**Kick-off memo: 100x oil immersion objective**

Hospital and teaching laboratories buy our upright and inverted microscopes to count bacteria and blood cells. They need a 100x oil immersion objective that survives students. The usual damage is a slide driven into the front lens. We plan 20,000 a year.

**Picture**
- 100x with our 180 mm tube lens, sharp to the edge of a 22 mm eyepiece field.
- Detail of 0.3 micrometres resolved in green light.

**Fit**
- RMS thread (ISO 8038), port 20.36 mm. The nosepiece has 5 mm of free depth behind its face.
- Specimen 45 mm from that face, under a 0.17 mm cover glass. Focus set to within 0.05 mm of this.
- At least 0.12 mm free above the cover glass.
- Optical axis within 0.05 mm of the thread's axis.
- At most 27 mm across, to clear the neighbouring objectives, and 150 g.

**Abuse**
- A slide driven 1.5 mm too far must meet no more than 5 N. The objective must then recover unaided, pointing up or down.
- If the drive continues, 100 N on the tip must do no damage.
- Wiping with 1 N must not disturb the focus.
- Users screw it in and out by hand, with up to 0.3 N m.

**Surroundings**
- 5 to 40 C, immersion oil, lens paper, alcohol wipes. Never soaked.

**Cost and making**
- Metal parts and assembly: 60 euros at most, glass excluded.
- We are a precision turning shop. Lenses are bought. We cannot cut metal once glass is bonded into it, and we have no bore grinding.

## Design

## What the brief fixes

**Light.** Resolution is 0.61 × wavelength / numerical aperture (NA). At 0.55 micrometres, 0.3 micrometres needs NA 1.12 with no errors at all. I take NA 1.25, which gives 0.27. In oil of index 1.515 that is a cone of 55.6 degrees each side of the axis. The focal length is 180 / 100 = 1.8 mm, and the beam leaves 2 × 1.8 × 1.25 = 4.5 mm wide.

**Force.** Three cases size the metal:
- a wipe of 1 N, which must move nothing
- an overrun, at 5 N or less
- a hard push of 100 N after the overrun is used up

## Choices that set the layout

| Question | Option that loses | Why | Chosen |
|---|---|---|---|
| NA | 1.4 | Not needed for 0.3 micrometres; even with a 0.12 mm gap its cone is over 1.2 mm in radius at the front lens's seat, and a 2 mm ball has only 1 mm | 1.25 |
| What gives way | The front lens alone | Every knock would reset an air gap that is tuned in 0.01 mm steps | The whole lens stack, in one sliding barrel |
| Holding the lenses | Seats cut straight into the barrel | Lens diameters run 2, 6, 8, 9, 8, 8 mm; with the widest in the middle, a stepped bore cannot be loaded from one end | A cell for each group, loaded through one 13 mm bore |
| Setting the focus | Skimming the mounting shoulder of the finished objective | We cannot cut metal with glass in it | A threaded stop ring |
| Outside | One-piece 24 mm body | The guide slot and centring holes would open through the grip | A separate sleeve |

## Eleven glasses in six groups

A 2 mm ball with a polished flat meets the oil. A meniscus follows, and the two narrow the cone. A cemented doublet and triplet correct colour, and two thick doublets with their hollow faces toward each other flatten the field. Focus lies 0.32 mm ahead of the tip: 0.17 mm of cover glass and 0.15 mm of gap.

The shop cannot true a cell after bonding, so centring is done beforehand. Each lens behind the front one has 0.02 mm of diametral play in its seat and is pushed true to the cell's rim before the adhesive cures. Cells are graded to 0.01 mm of play in their bores. The triplet's cell is 12.8 mm in the 13 mm bore, so it can be nudged 0.1 mm each way through side holes to cancel remaining coma.

## A nose that takes the knock

The front lens beds in a 40 degree cone with a 1.85 mm throat, 0.05 mm below a metal rim. A flat slide therefore strikes metal. The front cell is nickel silver, which is harder than the brass used elsewhere.

The barrel is 16.96 mm in a 17 mm bore. Both are brass, so the play does not change with temperature. The barrel is nickel-plated outside so that it does not gall.

- **Forward stop:** the barrel's shoulder rests on the stop ring. With a 0.5 mm pitch, 7.2 degrees moves the focus 0.01 mm.
- **Rear stop:** after 2 mm the barrel stands on the rear cover over 61 mm², so 100 N gives 1.6 MPa. The tip is then still 0.2 mm proud of the cap.
- **Spring:** 0.35 N/mm, compressed from 18.5 to 10.5 mm, gives 2.8 N at rest and 3.5 N at full stroke. Six working coils and two closed end coils of 0.7 mm wire are solid at 6.3 mm or less, depending on the ends; the shortest length in use is 8.5 mm.
- **Turning:** a guide screw's 3 mm head runs in a 3.1 mm slot, 6 mm long. It stays at least 0.3 mm from either end at any focus setting, so it never acts as a stop.

The hard push runs from the front cell through shim, cells and spacer into the lock ring's thread, then through barrel and rear cover into the body.

## Getting a stuck objective out

The sleeve is clamped between the body's flange and the front cap, which is only hand tight. A flat in the sleeve's mouth carries the torque: 300 N mm over a half-width of 3.5 mm is 86 N at the edge.

## Pieces, materials and processes

The cost aim settles the metal. Nearly every ring is free-cutting brass turned from bar or tube, with no ground fits. The turned inner threads share a 0.5 mm pitch, and the cover and stop ring share one diameter, 17.5 mm. Moulded or cast seats would not centre a lens.

| Piece | Material | Process | What it asks of the shape |
|---|---|---|---|
| Main body | Brass C360 | Turn, mill, drill | Bore, mounting thread and shoulder in one chucking; thread reliefs |
| Sleeve | Brass C360 | Turn from tube, mill the flat, satin chrome | Broken edges |
| Front cap | Brass C360 | Turn, polish, chrome | Cavity open from the rear |
| Inner barrel | Brass C360 | Turn, drill, tap, nickel outside | Cell bore kept bare, as plating would use up most of the 0.01 mm play |
| Front cell | Nickel silver | Turn, chrome | Seat and dish reached from the front |
| Other five cells, spacer | Brass C360 | Turn, blacken | Finished stacking faces |
| Lock ring, rear cover | Brass C360 | Turn, slot, blacken | Key slots, thread lead-ins |
| Stop ring | Brass C360 | Turn, slot | Stop face and thread in one chucking |
| Shim | Brass C260 foil | Blank | Plain ring |
| Spring | Spring steel | Coil, blacken | Closed ends |

**Bought:** all lenses, made to order; the guide screw, ISO 1207 M1.6 x 2, stainless.

## Order of assembly

1. Bond the front lens in its cone; centre and bond the others.
2. Nest shim, meniscus cell and doublet cell in the front cell, and pick the shim on test.
3. Load this group, the other cells, spacer and lock ring into the barrel from the rear.
4. Run the stop ring into the body, slide the barrel in from the rear, and fit the guide screw through the slot.
5. Fit spring and rear cover.
6. On a test microscope, centre the triplet, fix it with adhesive, set the stop ring and lacquer it.
7. Fit sleeve and cap, test in oil, clean and pack.

## Check against the brief

| Target | Verdict |
|---|---|
| 100x | 180 / 1.80 = 100 by design; to be tested |
| 0.3 micrometres | 0.27 by design; to be tested |
| Sharp over a 22 mm field | To be tested; estimated wavefront error at the edge is 0.065 wave against a limit of 0.07 |
| RMS port, 5 mm depth | Met: 20.24 mm thread, 4.5 mm deep |
| Focus at 45 mm ± 0.05 | 44.7 + 0.32 = 45.02 mm, adjustable by 0.2 mm each way; to be tested on each objective |
| 0.12 mm free gap | 0.15 mm by design; to be tested with the focus |
| Axis within 0.05 mm | Slide play gives 0.02 + 0.04 × 9.2 / 34 = 0.031 mm at the tip; run-out to be tested |
| 27 mm, 150 g | Met: 24 mm, 120 g |
| 1.5 mm overrun | Met: 2 mm, and 1.8 mm at the worst focus setting |
| 5 N at most | Spring plus the whole objective's weight is 3.5 + 1.2 = 4.7 N; friction to be tested |
| Recovers up or down; 1 N wipe | At least 2.7 − 1.2 = 1.5 N holds the nose out; friction to be tested |
| 100 N on the tip | To be tested; estimated 290 MPa at the lens seat, against about 400 for hard nickel silver |
| 0.3 N m by hand | Carried by the flat; to be tested |
| 5 to 40 C, oil, alcohol | Oil creeping in around the nose is not solved (see below); the rest to be tested |
| 60 euros | Not costed; metal parts, finishes and assembly have to be priced at 20,000 a year before release |

**Trade-offs and open points**
- The rear cover's 9 mm opening keeps a floor under the spring, whose inside is 9.8 mm. Light from the field's edge needs 10 mm there, so the edge is slightly darker.
- The epoxy in the front cone is the only oil seal. The sliding gap around the nose is open, so spilled oil can creep in, above all with the nose up on an inverted microscope, and hinder the slide's return. This is not solved: the front cap's mouth needs a wiper or a catch groove, and any added friction must fit within the 5 N.
- The edge of the field has little margin, and lens tilt, radius and glass tolerances still have to be worked through.

design.py (build123d, millimetres) builds the pieces and their assembly, and ends with product, the parts list, where each made piece names the folder of its shop programs. Its other words: bodies: what moves as one, the first standing still; joins: how the copies of a body hold; joints: a tree, each at 0 in the pose drawn; stops: copies that meet at the end of a range; springs: their two ends; order: each copy with the way it comes from, and how far; show: about six seconds of the product at work; part_of: the larger machine; yearly: how many are made in a year; spec: the ratings, loads, sizes and flows of such a product.

FILE: design.py
import math
from collections import namedtuple

from build123d import *

BARREL_D, TIP_Z = 24, 49.2
EDGE = 0.2  # broken edges
PLAY = 0.04  # off the shaft of the sliding barrel and of the sleeve's lands
CELL_PLAY = 0.01  # off the fine-turned rim of a cell, which is graded to its bore
BOND_PLAY = 0.02  # off the edge of a lens, for adhesive
CLEAR = 0.2  # between faces that must not locate
FINE, LEAD_IN = 0.5, 0.4  # pitch and chamfer of the inner threads
RELIEF_W, RELIEF_OVER = 1, 0.2  # thread reliefs: width, and diameter over a female thread

# Rear cover
COVER_D, COVER_FLANGE, COVER_L = 19, 0.8, 4
COVER_THREAD, COVER_FLOOR, COVER_APERTURE = 17.5, 1, 9
COVER_NOTCH_ROOT = 6.6  # two notches in the rim take a key

# Main body
RMS_D, RMS_PITCH = 20.24, 0.706  # RMS objective thread (ISO 8038), 36 TPI, 55 degrees
RMS_L, RMS_LEAD_IN = 2.6, 0.5
SHOULDER_Z, SHOULDER_D, SHOULDER_T = 4.5, 23, 0.8
BODY_L, GUIDE_BORE, CAP_THREAD, BODY_NOSE_L = 42.7, 17, 20, 1.5
BODY_WAIST_D, BODY_REAR_LAND, BODY_FRONT_LAND, BODY_THREAD_DEPTH = 19.2, 3, 4, 3.5
RAMP = 1.5  # from a land down to a waist
ACCESS_D = 2  # over the barrel's centring holes

# Stop ring: a fiftieth of a turn moves the focus by 0.01
STOP_THREAD, STOP_THREAD_DEPTH, STOP_L = 17.5, 2.5, 3

# Sleeve and front cap
SLEEVE_L = 32.3  # the joint with the cap lies in the front groove
SLEEVE_BORE = 21.5
FLAT_AT, FLAT_L, FLAT_PLAY = 10.2, 2, 0.05  # a flat in the sleeve's mouth keys it to the body
GROOVE_W, GROOVE_PITCH = 1.2, 3.5
SLEEVE_GROOVE_D, SEAM_GROOVE_D = 23.6, 23.2
CAP_L, CONE_H, CONE_D, CAP_MOUTH, CAP_BLEND = 9.4, 4, 15.6, 12.8, 0.4
CAP_THREAD_DEPTH, CAP_WALL, CAP_CEILING_D = 4.2, 1.2, 15

# Inner barrel
CELL_BORE, LIP_T, LIP_BORE, INNER_NECK_D = 13, 1, 12, 15
INNER_WAIST_D, INNER_WAIST_FROM, INNER_WAIST_TO = 15, 20.5, 31.5
LOCK_THREAD, LOCK_THREAD_DEPTH = 14, 7
CENTRING_HOLES, CENTRING_D, CENTRING_ANGLE, CENTRING_RISE = 4, 1.5, 45, 1
STROKE = 2

# Guide screw, ISO 1207 M1.6 x 2, and its slot
SCREW_D, SCREW_PITCH, SCREW_L = 1.6, 0.35, 2
HEAD_D, HEAD_H, DRIVE_W, DRIVE_DEPTH = 3, 1.1, 0.4, 0.45
SCREW_SEAT, SPOT_FACE_D, SLOT_W = 8.3, 4, 3.1
SLOT_SPARE = 0.5  # at each end: the screw only keeps the barrel from turning

# Front cell
NOSE_D, NOSE_CONE_H, TIP_D = 11.9, 1.1, 2.9
DISH_D, DISH_FLOOR_D = 2.6, 2.5  # its floor is flush with the lens, so that it wipes clean
FRONT_L, FRONT_FLANGE, NEST_BORE, NEST_FLOOR = 7.5, 2.5, 10, 1.7
SEAT_ANGLE, THROAT_D = 40, 1.85  # the front lens beds in a cone, which centres and carries it
FLARE_D, FLARE_ANGLE = 7, 140  # clears the light cone and the meniscus

# The stack behind it
SHIM_D, SHIM_BORE, SHIM_T = 9.8, 7, 0.1  # picked on test from foils in steps of 0.01; one is drawn
MENISCUS_L, MENISCUS_SEAT, MENISCUS_APERTURE = 2, 6, 5.7
LEDGE_LAND, MENISCUS_FLARE_D, DOUBLET_FLARE_D = 0.2, 7, 8.4  # the light still widens behind these two
DOUBLET_L, DOUBLET_FLANGE, TRIPLET_L, FIELD_L, REAR_L = 4.8, 0.9, 6.5, 6, 8
GROUP_SEAT, GROUP_APERTURE, FIELD_APERTURE = 8, 7.6, 5.2
TRIPLET_SEAT, TRIPLET_APERTURE = 9, 8.2
SEAT_LEAD_IN = 0.15
REAR_WAIST_D, REAR_WAIST_W = 11, 4  # room for the guide screw's tip
SPACER_L, SPACER_BORE = 7.6, 10.5
LOCK_L, LOCK_FLOOR, LOCK_APERTURE, KEY_W, KEY_DEPTH = 3.5, 1, 8.5, 1.5, 1

# Spring, 0.35 N/mm, 2.8 N as fitted
SPRING_D, SPRING_WIRE, SPRING_COILS, SPRING_FREE, SPRING_POCKET = 11.2, 0.7, 6, 18.5, 11.5

# Lens faces, front to rear, for a focal length of 1.8 at NA 1.25: radius (positive bulges toward the
# specimen, 0 is flat), depth of the vertex under the tip, and the width of a hollow in a flat rim
Surface = namedtuple("Surface", "radius depth across", defaults=[None])
FRONT_LENS = [Surface(0, 0.05), Surface(-1, 0.88)]  # just under the rim, which takes the slide's knock
MENISCUS = [Surface(-4.18, 0.98, 3.1), Surface(-3.32, 4.1)]
DOUBLET = [Surface(99, 4.3), Surface(7.05, 5.2), Surface(-6.24, 8.5)]
TRIPLET = [Surface(13.71, 8.7), Surface(-8.04, 11.6), Surface(7.44, 12.4), Surface(-26.5, 15)]
FIELD = [Surface(4.39, 15.2), Surface(-37, 18.6), Surface(1.56, 19.4, 2.8)]
REAR = [Surface(-1.38, 21.9, 2.3), Surface(7.61, 24.8), Surface(-4.91, 28.6)]
MENISCUS_BEVEL_D, MENISCUS_BEVEL_H = 3.3, 0.8
FIELD_BEVEL = 0.2  # clears the round corner of the seat, so that the flat rear face lies on its ledge

# Heights of the pieces' rear faces
BODY_Z = COVER_FLANGE
SLEEVE_Z = SHOULDER_Z + SHOULDER_T
CAP_Z = SLEEVE_Z + SLEEVE_L
FRONT_Z = TIP_Z - FRONT_L
INNER_Z = COVER_L + STROKE  # pushed right in, the barrel stands on the rear cover
STOP_Z = BODY_Z + BODY_L - STOP_THREAD_DEPTH
SHIM_Z = TIP_Z - NEST_FLOOR - SHIM_T
MENISCUS_Z = SHIM_Z - MENISCUS_L
DOUBLET_Z = MENISCUS_Z - DOUBLET_L
TRIPLET_Z = DOUBLET_Z - TRIPLET_L
FIELD_Z = TRIPLET_Z - FIELD_L
REAR_Z = FIELD_Z - REAR_L
SPACER_Z = REAR_Z - SPACER_L
LOCK_Z = SPACER_Z - LOCK_L
SCREW_Z = REAR_Z + REAR_L / 2
CENTRING_Z = TRIPLET_Z + CENTRING_RISE

# Sizes that follow, each from its piece's rear face
INNER_L, INNER_NECK_AT = FRONT_Z + FRONT_FLANGE + LIP_T - INNER_Z, STOP_Z - INNER_Z
INNER_D, CELL_D, NEST_D = GUIDE_BORE - PLAY, CELL_BORE - CELL_PLAY, NEST_BORE - CELL_PLAY
FREE_D, LAND_D = CELL_BORE - CLEAR, SLEEVE_BORE - PLAY
STOP_BORE, SLEEVE_MOUTH = INNER_NECK_D + CLEAR, SLEEVE_BORE + CLEAR
GROUP_D, TRIPLET_D = GROUP_SEAT - BOND_PLAY, TRIPLET_SEAT - BOND_PLAY
SHOULDER_AT, SLEEVE_AT = SHOULDER_Z - BODY_Z, SLEEVE_Z - BODY_Z
NECK_AT = CAP_Z - BODY_Z - CLEAR  # short of the cap, which must bear on the sleeve
BODY_NOSE_D, BODY_NOSE_AT = CAP_THREAD - 2 * LEAD_IN, BODY_L - BODY_NOSE_L
BODY_WAIST_FROM, BODY_WAIST_TO = SLEEVE_AT + BODY_REAR_LAND, NECK_AT - BODY_FRONT_LAND
SLOT_AT, SLOT_L = SCREW_Z - STROKE / 2 - BODY_Z, HEAD_D + STROKE + 2 * SLOT_SPARE
SCREW_AT = SCREW_Z - INNER_Z
CELL_LEAD_IN = (LOCK_THREAD - FINE - CELL_BORE) / 2  # from the thread's core down to the cell bore
NEST_DEPTH = FRONT_L - NEST_FLOOR
BALL_R = -FRONT_LENS[1].radius
SEAT_APEX = FRONT_L - FRONT_LENS[1].depth + BALL_R - BALL_R / math.sin(math.radians(SEAT_ANGLE / 2))
SEAT_AT = FRONT_L - FRONT_LENS[0].depth
SEAT_D = 2 * (SEAT_AT - SEAT_APEX) * math.tan(math.radians(SEAT_ANGLE / 2))
SPRING_FITTED = SPACER_Z - LOCK_FLOOR - COVER_FLOOR

ON_BASE = (Align.CENTER, Align.CENTER, Align.MIN)


def half_section(*corners):
    """The sketch of a turned shape, from the axis out through its (diameter, height) corners and back."""
    with BuildSketch(Plane.XZ) as half:
        Polygon((0, corners[0][1]), *[(d / 2, z) for d, z in corners], (0, corners[-1][1]), align=None)
    return half.sketch


def bore(d, start, end):
    with Locations((0, 0, start)):
        Cylinder(d / 2, end - start, align=ON_BASE, mode=Mode.SUBTRACT)


def groove(d, start, width):
    with BuildSketch(Plane.XY.offset(start)) as ring:
        Circle(BARREL_D)
        Circle(d / 2, mode=Mode.SUBTRACT)
    extrude(ring.sketch, width, mode=Mode.SUBTRACT)


def female_thread(d, depth):
    """A fine thread in the rear face, and its relief."""
    bore(d, 0, depth)
    bore(d + RELIEF_OVER, depth, depth + RELIEF_W)


def point_length(d, angle):
    """Height of a cone of this diameter and included angle."""
    return d / 2 / math.tan(math.radians(angle / 2))


def centring_holes(d, height):
    with Locations((0, 0, height)):
        with PolarLocations(0, CENTRING_HOLES, CENTRING_ANGLE):
            Cylinder(d / 2, BARREL_D / 2, rotation=(0, 90, 0), align=ON_BASE, mode=Mode.SUBTRACT)


def key_slots(face_at):
    with Locations((0, 0, face_at)):
        Box(BARREL_D, KEY_W, 2 * KEY_DEPTH, mode=Mode.SUBTRACT)


def rims(piece, *corners):
    """The round edges at these (diameter, height) corners."""
    return [edge for edge in piece.edges().filter_by(GeomType.CIRCLE)
            if any(math.dist((2 * edge.radius, edge.arc_center.Z), corner) < 1e-3 for corner in corners)]


def sag(face, d):
    """How far a lens face lies behind its vertex at diameter d."""
    half = min(d, face.across or d) / 2
    return face.radius - math.copysign(math.sqrt(face.radius**2 - half**2), face.radius)


def ledge(group, aperture, cell_z):
    """Height in its cell of the ledge on which a lens group rests."""
    return round(TIP_Z - group[-1].depth - sag(group[-1], aperture) - cell_z, 2)


THROAT_AT = SEAT_APEX + point_length(THROAT_D, SEAT_ANGLE)
FLARE_APEX = THROAT_AT + point_length(THROAT_D, FLARE_ANGLE)
MENISCUS_LEDGE = ledge(MENISCUS, MENISCUS_APERTURE, MENISCUS_Z)
DOUBLET_LEDGE = ledge(DOUBLET, GROUP_APERTURE, DOUBLET_Z)
TRIPLET_LEDGE = ledge(TRIPLET, TRIPLET_APERTURE, TRIPLET_Z)
FIELD_LEDGE = ledge(FIELD, FIELD_APERTURE, FIELD_Z)
REAR_LEDGE = ledge(REAR, GROUP_APERTURE, REAR_Z)


def make_main_body():
    with BuildPart() as body:
        revolve(half_section(
            (RMS_D, 0), (RMS_D, SHOULDER_AT), (SHOULDER_D, SHOULDER_AT), (SHOULDER_D, SLEEVE_AT),
            (LAND_D, SLEEVE_AT), (LAND_D, BODY_WAIST_FROM), (BODY_WAIST_D, BODY_WAIST_FROM + RAMP),
            (BODY_WAIST_D, BODY_WAIST_TO - RAMP), (LAND_D, BODY_WAIST_TO), (LAND_D, NECK_AT),
            (CAP_THREAD, NECK_AT), (CAP_THREAD, BODY_NOSE_AT - LEAD_IN), (BODY_NOSE_D, BODY_NOSE_AT), (BODY_NOSE_D, BODY_L)), Axis.Z)
        chamfer(rims(body, (RMS_D, 0)), RMS_LEAD_IN)
        chamfer(rims(body, (SHOULDER_D, SHOULDER_AT), (LAND_D, NECK_AT), (BODY_NOSE_D, BODY_L)), EDGE)
        groove(RMS_D - 2 * RMS_LEAD_IN, RMS_L, SHOULDER_AT - RMS_L)
        groove(CAP_THREAD - 2 * LEAD_IN, NECK_AT, RELIEF_W)
        bore(GUIDE_BORE, 0, BODY_L)
        female_thread(COVER_THREAD, BODY_THREAD_DEPTH)
        with Locations(Location((0, 0, BODY_L), (180, 0, 0))):
            female_thread(STOP_THREAD, STOP_THREAD_DEPTH)
        centring_holes(ACCESS_D, CENTRING_Z - BODY_Z)
        with Locations((FLAT_AT - FLAT_PLAY, 0, NECK_AT - FLAT_L)):
            Box(BARREL_D, BARREL_D, FLAT_L, align=(Align.MIN, Align.CENTER, Align.MIN), mode=Mode.SUBTRACT)
        with BuildSketch(Plane.YZ):
            with Locations((0, SLOT_AT)):
                SlotOverall(SLOT_L, SLOT_W, rotation=90)
        extrude(amount=BARREL_D / 2, mode=Mode.SUBTRACT)
    return body.part


def make_sleeve():
    with BuildPart() as sleeve:
        Cylinder(BARREL_D / 2, SLEEVE_L, align=ON_BASE)
        bore(SLEEVE_BORE, 0, SLEEVE_L - FLAT_L)
        with BuildSketch(Plane.XY.offset(SLEEVE_L)):
            Circle(SLEEVE_MOUTH / 2)
            split(bisect_by=Plane.YZ.offset(FLAT_AT), keep=Keep.BOTTOM)
        extrude(amount=-FLAT_L - CLEAR, mode=Mode.SUBTRACT)
        groove(SLEEVE_GROOVE_D, SLEEVE_L - GROOVE_PITCH, GROOVE_W)
        chamfer(rims(sleeve, (BARREL_D, 0), (SLEEVE_BORE, 0)), EDGE)
        chamfer(rims(sleeve, (BARREL_D, SLEEVE_L)), EDGE / 2)
    return sleeve.part


def make_front_cap():
    with BuildPart() as cap:
        revolve(half_section((BARREL_D, 0), (BARREL_D, CAP_L - CONE_H), (CONE_D, CAP_L)), Axis.Z)
        fillet(rims(cap, (CONE_D, CAP_L)), CAP_BLEND)
        groove(SEAM_GROOVE_D, 0, GROOVE_W)
        female_thread(CAP_THREAD, CAP_THREAD_DEPTH)
        revolve(half_section((CAP_THREAD - FINE, CAP_THREAD_DEPTH), (CAP_THREAD - FINE, CAP_THREAD_DEPTH + 2 * RELIEF_W),
                             (CAP_CEILING_D, CAP_L - CAP_WALL)), Axis.Z, mode=Mode.SUBTRACT)
        bore(CAP_MOUTH, 0, CAP_L)
    return cap.part


def make_rear_cover():
    with BuildPart() as cover:
        Cylinder(COVER_D / 2, COVER_FLANGE, align=ON_BASE)
        Cylinder(COVER_THREAD / 2, COVER_L, align=ON_BASE)
        groove(COVER_THREAD - 2 * LEAD_IN, COVER_FLANGE, RELIEF_W)
        bore(COVER_APERTURE, 0, COVER_L)
        bore(SPRING_POCKET, COVER_FLOOR, COVER_L)
        chamfer(rims(cover, (COVER_THREAD, COVER_L)), LEAD_IN)
        chamfer(rims(cover, (COVER_D, 0), (SPRING_POCKET, COVER_L)), EDGE)
        with BuildSketch():
            with PolarLocations(COVER_D / 2, 2):
                SlotOverall(COVER_D - 2 * COVER_NOTCH_ROOT, KEY_W)
        extrude(amount=KEY_DEPTH, mode=Mode.SUBTRACT)
    return cover.part


def make_inner_barrel():
    with BuildPart() as barrel:
        revolve(half_section(
            (INNER_D, 0), (INNER_D, INNER_WAIST_FROM), (INNER_WAIST_D, INNER_WAIST_FROM + RAMP),
            (INNER_WAIST_D, INNER_WAIST_TO - RAMP), (INNER_D, INNER_WAIST_TO), (INNER_D, INNER_NECK_AT),
            (INNER_NECK_D, INNER_NECK_AT), (INNER_NECK_D, INNER_L)), Axis.Z)
        chamfer(rims(barrel, (INNER_D, 0), (INNER_D, INNER_NECK_AT), (INNER_NECK_D, INNER_L)), EDGE)
        bore(LIP_BORE, 0, INNER_L)
        bore(CELL_BORE, 0, INNER_L - LIP_T)
        female_thread(LOCK_THREAD, LOCK_THREAD_DEPTH)
        chamfer(rims(barrel, (CELL_BORE, LOCK_THREAD_DEPTH + RELIEF_W)), CELL_LEAD_IN)
        with Locations(Plane.YZ.offset(INNER_D / 2)):
            with Locations((0, SCREW_AT)):
                CounterBoreHole(SCREW_D / 2, SPOT_FACE_D / 2, INNER_D / 2 - SCREW_SEAT, INNER_D / 2)
        centring_holes(CENTRING_D, CENTRING_Z - INNER_Z)
    return barrel.part


def make_front_cell():
    with BuildPart() as cell:
        revolve(half_section((CELL_D, 0), (CELL_D, FRONT_FLANGE), (NOSE_D, FRONT_FLANGE),
                             (NOSE_D, FRONT_L - NOSE_CONE_H), (TIP_D, FRONT_L)), Axis.Z)
        bore(NEST_BORE, 0, NEST_DEPTH)
        revolve(half_section((FLARE_D, NEST_DEPTH), (FLARE_D, FLARE_APEX - point_length(FLARE_D, FLARE_ANGLE)),
                             (THROAT_D, THROAT_AT), (SEAT_D, SEAT_AT), (DISH_FLOOR_D, SEAT_AT), (DISH_D, FRONT_L)),
                Axis.Z, mode=Mode.SUBTRACT)
        chamfer(rims(cell, (CELL_D, 0), (NEST_BORE, 0)), EDGE)
        chamfer(rims(cell, (CELL_D, FRONT_FLANGE)), EDGE / 2)
    return cell.part


def lens_cell(d, length, seat, aperture, ledge_at, flare_d=None):
    """A stacking ring whose lens goes in from the front, onto a ledge."""
    with BuildPart() as cell:
        Cylinder(d / 2, length, align=ON_BASE)
        chamfer(rims(cell, (d, 0), (d, length)), EDGE)
        bore(aperture, 0, length)
        bore(seat, ledge_at, length)
        chamfer(rims(cell, (seat, length)), SEAT_LEAD_IN)
        if flare_d:
            revolve(half_section((flare_d, 0), (aperture, ledge_at - LEDGE_LAND)), Axis.Z, mode=Mode.SUBTRACT)
    return cell.part


def make_meniscus_cell():
    return lens_cell(NEST_D, MENISCUS_L, MENISCUS_SEAT, MENISCUS_APERTURE, MENISCUS_LEDGE, MENISCUS_FLARE_D)


def make_doublet_cell():
    with BuildPart() as cell:
        add(lens_cell(FREE_D, DOUBLET_L, GROUP_SEAT, GROUP_APERTURE, DOUBLET_LEDGE, DOUBLET_FLARE_D))
        groove(NEST_D, DOUBLET_FLANGE, DOUBLET_L)  # leaves the spigot that centres it in the front cell
        chamfer(rims(cell, (NEST_D, DOUBLET_L)), EDGE)
    return cell.part


def make_triplet_cell():
    """Undersize, so that it can be centred through the side holes of body and barrel."""
    return lens_cell(FREE_D, TRIPLET_L, TRIPLET_SEAT, TRIPLET_APERTURE, TRIPLET_LEDGE)


def make_field_cell():
    return lens_cell(CELL_D, FIELD_L, GROUP_SEAT, FIELD_APERTURE, FIELD_LEDGE)


def make_rear_cell():
    with BuildPart() as cell:
        add(lens_cell(CELL_D, REAR_L, GROUP_SEAT, GROUP_APERTURE, REAR_LEDGE))
        groove(REAR_WAIST_D, (REAR_L - REAR_WAIST_W) / 2, REAR_WAIST_W)
    return cell.part


def tube(outer, inner, length):
    with BuildPart() as ring:
        Cylinder(outer / 2, length, align=ON_BASE)
        bore(inner, 0, length)
    return ring.part


def make_shim():
    """Sets the air gap behind the front lens."""
    return tube(SHIM_D, SHIM_BORE, SHIM_T)


def make_spacer_tube():
    with BuildPart() as spacer:
        add(tube(CELL_D, SPACER_BORE, SPACER_L))
        chamfer(rims(spacer, (CELL_D, 0), (CELL_D, SPACER_L)), EDGE)
    return spacer.part


def make_lock_ring():
    with BuildPart() as ring:
        add(tube(LOCK_THREAD, LOCK_APERTURE, LOCK_L))
        chamfer(rims(ring, (LOCK_THREAD, 0), (LOCK_THREAD, LOCK_L)), LEAD_IN)
        bore(SPRING_POCKET, 0, LOCK_L - LOCK_FLOOR)
        key_slots(0)
    return ring.part


def make_stop_ring():
    """The barrel's shoulder rests on it; screwing it in or out sets the parfocal length."""
    with BuildPart() as ring:
        add(tube(STOP_THREAD, STOP_BORE, STOP_L))
        chamfer(rims(ring, (STOP_THREAD, 0), (STOP_THREAD, STOP_L)), LEAD_IN)
        chamfer(rims(ring, (STOP_BORE, 0)), EDGE)
        key_slots(STOP_L)
    return ring.part


def make_spring():
    return tube(SPRING_D, SPRING_D - 2 * SPRING_WIRE, SPRING_FITTED)


def make_guide_screw():
    with BuildPart() as screw:
        revolve(half_section((SCREW_D, -SCREW_L), (SCREW_D, 0), (HEAD_D, 0), (HEAD_D, HEAD_H)), Axis.Z)
        chamfer(rims(screw, (SCREW_D, -SCREW_L)), EDGE)
        fillet(rims(screw, (HEAD_D, HEAD_H)), EDGE / 2)
        with Locations((0, 0, HEAD_H)):
            Box(DRIVE_W, 2 * HEAD_D, 2 * DRIVE_DEPTH, mode=Mode.SUBTRACT)
    return screw.part


def lens(d, front, back):
    """One glass between two faces; its origin is the front vertex."""
    with BuildPart() as glass:
        with BuildSketch(Plane.XZ):
            with BuildLine():
                rim = []
                for face in (front, back):
                    across = face.across or d
                    arc = [(w / 2, front.depth - face.depth - sag(face, w)) for w in (0, across / 2, across)]
                    rim.append((d / 2, arc[-1][1]))
                    ThreePointArc(*arc)
                    if face.across:
                        Line(arc[-1], rim[-1])
                Line(*rim)
                Line((0, 0), (0, front.depth - back.depth))
            make_face()
        revolve(axis=Axis.Z)
    return glass.part


def make_front_lens():
    """A ball with a flat polished on it; its origin is the middle of the flat."""
    with BuildPart() as glass:
        with Locations((0, 0, BALL_R + FRONT_LENS[0].depth - FRONT_LENS[1].depth)):
            Sphere(BALL_R)
        split(bisect_by=Plane.XY, keep=Keep.BOTTOM)
    return glass.part


def make_meniscus_lens():
    d = MENISCUS_SEAT - BOND_PLAY
    rim = -sag(MENISCUS[0], d)
    with BuildPart() as glass:
        add(lens(d, *MENISCUS))
        with BuildSketch(Plane.XZ):
            Polygon((MENISCUS_BEVEL_D / 2, rim), (d / 2, rim - MENISCUS_BEVEL_H), (d, rim), align=None)
        revolve(axis=Axis.Z, mode=Mode.SUBTRACT)
    return glass.part


def make_doublet_flint():
    return lens(GROUP_D, *DOUBLET[:2])


def make_doublet_crown():
    return lens(GROUP_D, *DOUBLET[1:])


def make_triplet_front_crown():
    return lens(TRIPLET_D, *TRIPLET[:2])


def make_triplet_flint():
    return lens(TRIPLET_D, *TRIPLET[1:3])


def make_triplet_rear_crown():
    return lens(TRIPLET_D, *TRIPLET[2:])


def make_field_positive():
    return lens(GROUP_D, *FIELD[:2])


def make_field_negative():
    rim = FIELD[1].depth - FIELD[2].depth - sag(FIELD[2], GROUP_D)
    with BuildPart() as glass:
        add(lens(GROUP_D, *FIELD[1:]))
        chamfer(rims(glass, (GROUP_D, rim)), FIELD_BEVEL)
    return glass.part


def make_rear_negative():
    return lens(GROUP_D, *REAR[:2])


def make_rear_positive():
    return lens(GROUP_D, *REAR[1:])


if __name__ == "__main__":
    assembly = Compound(children=[
        Location((0, 0, BODY_Z)) * make_main_body(),  # Main body-1
        Location((0, 0, SLEEVE_Z)) * make_sleeve(),  # Sleeve-1
        Location((0, 0, CAP_Z)) * make_front_cap(),  # Front cap-1
        Location((0, 0, 0)) * make_rear_cover(),  # Rear cover-1
        Location((0, 0, STOP_Z)) * make_stop_ring(),  # Stop ring-1
        Location((0, 0, COVER_FLOOR)) * make_spring(),  # Spring-1
        Location((0, 0, INNER_Z)) * make_inner_barrel(),  # Inner barrel-1
        Location((SCREW_SEAT, 0, SCREW_Z), (0, 90, 0)) * make_guide_screw(),  # Guide screw-1
        Location((0, 0, FRONT_Z)) * make_front_cell(),  # Front cell-1
        Location((0, 0, SHIM_Z)) * make_shim(),  # Shim-1
        Location((0, 0, MENISCUS_Z)) * make_meniscus_cell(),  # Meniscus cell-1
        Location((0, 0, DOUBLET_Z)) * make_doublet_cell(),  # Doublet cell-1
        Location((0, 0, TRIPLET_Z)) * make_triplet_cell(),  # Triplet cell-1
        Location((0, 0, FIELD_Z)) * make_field_cell(),  # Field cell-1
        Location((0, 0, REAR_Z)) * make_rear_cell(),  # Rear cell-1
        Location((0, 0, SPACER_Z)) * make_spacer_tube(),  # Spacer tube-1
        Location((0, 0, LOCK_Z)) * make_lock_ring(),  # Lock ring-1
        Location((0, 0, TIP_Z - FRONT_LENS[0].depth)) * make_front_lens(),  # Front lens-1
        Location((0, 0, TIP_Z - MENISCUS[0].depth)) * make_meniscus_lens(),  # Meniscus lens-1
        Location((0, 0, TIP_Z - DOUBLET[0].depth)) * make_doublet_flint(),  # Doublet flint-1
        Location((0, 0, TIP_Z - DOUBLET[1].depth)) * make_doublet_crown(),  # Doublet crown-1
        Location((0, 0, TIP_Z - TRIPLET[0].depth)) * make_triplet_front_crown(),  # Triplet front crown-1
        Location((0, 0, TIP_Z - TRIPLET[1].depth)) * make_triplet_flint(),  # Triplet flint-1
        Location((0, 0, TIP_Z - TRIPLET[2].depth)) * make_triplet_rear_crown(),  # Triplet rear crown-1
        Location((0, 0, TIP_Z - FIELD[0].depth)) * make_field_positive(),  # Field positive-1
        Location((0, 0, TIP_Z - FIELD[1].depth)) * make_field_negative(),  # Field negative-1
        Location((0, 0, TIP_Z - REAR[0].depth)) * make_rear_negative(),  # Rear negative-1
        Location((0, 0, TIP_Z - REAR[1].depth)) * make_rear_positive(),  # Rear positive-1
    ])


def thread(male, d, pitch, start, end):
    return {"male": male, "d": d, "pitch": pitch, "from": [0, 0, start], "to": [0, 0, end]}


def brass(folder, finish, *threads):
    return {"folder": folder, "material": "brass C360", "finish": finish, "threads": list(threads)}


def optic(name, grams):
    return {"bought": name, "material": "glass", "finish": "clear glass", "grams": grams}


def from_front(*copies, travel=12):
    return {"put": list(copies), "from": [0, 0, 1], "travel": travel}


def from_rear(*copies, travel=45):
    return {"put": list(copies), "from": [0, 0, -1], "travel": travel}


# The lenses are ground, coated and cemented to order
DOUBLET_NAME = "cemented doublet lens 8 mm, glasses 847238 and 497816, coated"
TRIPLET_NAME = "cemented triplet lens 9 mm, glasses 593686, 648338 and 729547, coated"
FIELD_NAME = "cemented meniscus doublet lens 8 mm, glasses 883408 and 755275, coated"
REAR_NAME = "cemented meniscus doublet lens 8 mm, glasses 883408 and 835427, coated"
BONDED = {
    "Front cell": ["Front lens-1"],
    "Meniscus cell": ["Meniscus lens-1"],
    "Doublet cell": ["Doublet flint-1", "Doublet crown-1"],
    "Triplet cell": ["Triplet front crown-1", "Triplet flint-1", "Triplet rear crown-1"],
    "Field cell": ["Field positive-1", "Field negative-1"],
    "Rear cell": ["Rear negative-1", "Rear positive-1"],
}
GRIP_AT = [BARREL_D / 2, 0, SLEEVE_Z + SLEEVE_L / 2]

product = {
    "name": "100x oil immersion microscope objective",
    "yearly": 20000,
    "part_of": "laboratory microscope",
    "pieces": {
        "Main body": brass("main_body", "brass", thread(True, RMS_D, RMS_PITCH, 0, RMS_L),
                           thread(True, CAP_THREAD, FINE, NECK_AT + RELIEF_W, BODY_NOSE_AT),
                           thread(False, STOP_THREAD, FINE, BODY_L - STOP_THREAD_DEPTH, BODY_L),
                           thread(False, COVER_THREAD, FINE, 0, BODY_THREAD_DEPTH)),
        "Sleeve": brass("sleeve", "satin chrome"),
        "Front cap": brass("front_cap", "chrome", thread(False, CAP_THREAD, FINE, 0, CAP_THREAD_DEPTH)),
        "Rear cover": brass("rear_cover", "blackened brass", thread(True, COVER_THREAD, FINE, COVER_FLANGE + RELIEF_W, COVER_L)),
        "Stop ring": brass("stop_ring", "brass", thread(True, STOP_THREAD, FINE, 0, STOP_L)),
        "Spring": {"folder": "spring", "material": "spring steel", "finish": "blackened steel"},
        "Inner barrel": brass("inner_barrel", "nickel", thread(False, LOCK_THREAD, FINE, 0, LOCK_THREAD_DEPTH)),
        "Guide screw": {"bought": "slotted cheese head screw ISO 1207 M1.6 x 2, stainless A2-70", "material": "stainless steel 304",
                        "finish": "stainless steel", "grams": 0.08, "threads": [thread(True, SCREW_D, SCREW_PITCH, 0, -SCREW_L)]},
        "Front cell": {"folder": "front_cell", "material": "nickel silver", "finish": "chrome"},
        "Shim": {"folder": "shim", "material": "brass C260", "finish": "brass"},
        "Meniscus cell": brass("meniscus_cell", "blackened brass"),
        "Doublet cell": brass("doublet_cell", "blackened brass"),
        "Triplet cell": brass("triplet_cell", "blackened brass"),
        "Field cell": brass("field_cell", "blackened brass"),
        "Rear cell": brass("rear_cell", "blackened brass"),
        "Spacer tube": brass("spacer_tube", "blackened brass"),
        "Lock ring": brass("lock_ring", "blackened brass", thread(True, LOCK_THREAD, FINE, 0, LOCK_L)),
        "Front lens": optic("hemispherical lens 2 mm, glass 517642", 0.01),
        "Meniscus lens": optic("meniscus lens 6 mm, glass 904313, coated", 0.29),
        "Doublet flint": optic(DOUBLET_NAME, 0.26),
        "Doublet crown": optic(DOUBLET_NAME, 0.36),
        "Triplet front crown": optic(TRIPLET_NAME, 0.53),
        "Triplet flint": optic(TRIPLET_NAME, 0.39),
        "Triplet rear crown": optic(TRIPLET_NAME, 0.45),
        "Field positive": optic(FIELD_NAME, 0.6),
        "Field negative": optic(FIELD_NAME, 0.27),
        "Rear negative": optic(REAR_NAME, 1.12),
        "Rear positive": optic(REAR_NAME, 0.55),
    },
    "bodies": {
        "mount": ["Main body-1", "Sleeve-1", "Front cap-1", "Rear cover-1", "Stop ring-1"],
        "optics": ["Inner barrel-1", "Guide screw-1", "Shim-1", "Spacer tube-1", "Lock ring-1",
                   *[copy for cell, glasses in BONDED.items() for copy in (f"{cell}-1", *glasses)]],
    },
    "joins": [
        *[[glass, f"{cell}-1", "glue"] for cell, glasses in BONDED.items() for glass in glasses],
        ["Triplet cell-1", "Inner barrel-1", "glue"],  # through the side holes, once it is centred
        ["Lock ring-1", "Inner barrel-1", "glue"],  # thread lock
        ["Stop ring-1", "Main body-1", "glue"],  # locking lacquer in its slots, once the focus is set
        ["Guide screw-1", "Inner barrel-1", "glue"],  # weak thread lock, which a screwdriver undoes
    ],
    "joints": [{"name": "retract", "type": "slide", "on": "mount", "moves": "optics",
                "at": [0, 0, SCREW_Z], "axis": [0, 0, -1], "range": [0, STROKE]}],
    "stops": [{"joint": "retract", "at": 0, "between": ["Inner barrel-1", "Stop ring-1"]},
              {"joint": "retract", "at": STROKE, "between": ["Inner barrel-1", "Rear cover-1"]}],
    "springs": [{"copy": "Spring-1", "from": ["mount", [0, 0, COVER_FLOOR]], "to": ["optics", [0, 0, COVER_FLOOR + SPRING_FITTED]]}],
    "order": [
        # Each cell turns on its rim under an autocollimator, and the lens is pushed true before its adhesive is cured
        *[{"group": cell, "steps": [{"put": [f"{cell}-1"]}, from_front(*glasses)]} for cell, glasses in BONDED.items()],
        {"group": "nose", "steps": [{"put": ["@Front cell"]}, *map(from_rear, ["Shim-1", "@Meniscus cell", "@Doublet cell"])]},
        {"group": "optics", "steps": [
            {"put": ["Inner barrel-1"]},
            *map(from_rear, ["@nose", "@Triplet cell", "@Field cell", "@Rear cell", "Spacer tube-1", "Lock ring-1"])]},
        {"put": ["Main body-1"]},
        from_front("Stop ring-1"),
        from_rear("@optics", travel=55),
        {"put": ["Guide screw-1"], "from": [1, 0, 0], "travel": 8},
        from_rear("Spring-1", travel=15),
        from_rear("Rear cover-1", travel=12),  # tightened with a key to 0.3 N m
        from_front("Sleeve-1", travel=50),  # once the triplet is centred and the stop ring set, on a test microscope
        from_front("Front cap-1", travel=15),  # hand tight, 0.5 N m: the sleeve's flat carries the mounting torque
    ],
    "show": [{"move": {"retract": place}, "seconds": seconds} for place, seconds in ((STROKE, 2), (0, 1), (STROKE, 2), (0, 1))],
    "spec": {
        "size": [BARREL_D, BARREL_D, TIP_Z],
        "grams": 120,
        "mates": [["Main body-1", "RMS objective"]],
        "wetted": ["Front cell-1", "Front lens-1"],  # and the edge of the epoxy film that seals the seat
        "meets": ["immersion oil", "ethanol"],
        "range_c": [5, 40],
        "work": [{"drive": "retract", "by": "finger", "out": "retract", "travel": STROKE}],
        "loads": [{"joint": "retract", "newtons": 100}],  # a thumb's full push, or the stage driven on into the bottomed nose
        "acts": [
            {"act": "lift", "mate": "bench", "grip": "Sleeve-1", "at": GRIP_AT, "by": ["weight"],
             "curve": [[0, 0], [1, 1.2], [50, 1.2]], "source": "worked"},
            {"act": "screw into nosepiece", "mate": "RMS nosepiece", "from": 0, "to": 1620, "grip": "Sleeve-1", "at": GRIP_AT,
             "by": ["thread friction", "shoulder seating"], "curve": [[0, 10], [1615, 10], [1620, 300]], "source": "estimated"},
            {"act": "press nose in", "joint": "retract", "from": 0, "to": STROKE, "grip": "Front cell-1",
             "at": [TIP_D / 2, 0, TIP_Z], "hold": "Sleeve-1", "by": ["Spring-1", ["Inner barrel-1", "Main body-1"]],
             "curve": [[0, 2.3], [STROKE, 3]], "source": "worked"},
            {"act": "wipe front lens", "mate": "lens paper", "grip": "Front cell-1", "at": [0, 0, TIP_Z], "hold": "Sleeve-1",
             "by": ["paper friction", "oil film"], "curve": [[0, 0], [1, 0.3], [10, 0.3]], "source": "estimated"},
            {"act": "unscrew from nosepiece", "mate": "RMS nosepiece", "from": 0, "to": 1620, "grip": "Sleeve-1", "at": GRIP_AT,
             "by": ["thread friction", "shoulder seating"], "curve": [[0, 200], [5, 10], [1620, 10]], "source": "estimated"},
        ],
    },
}
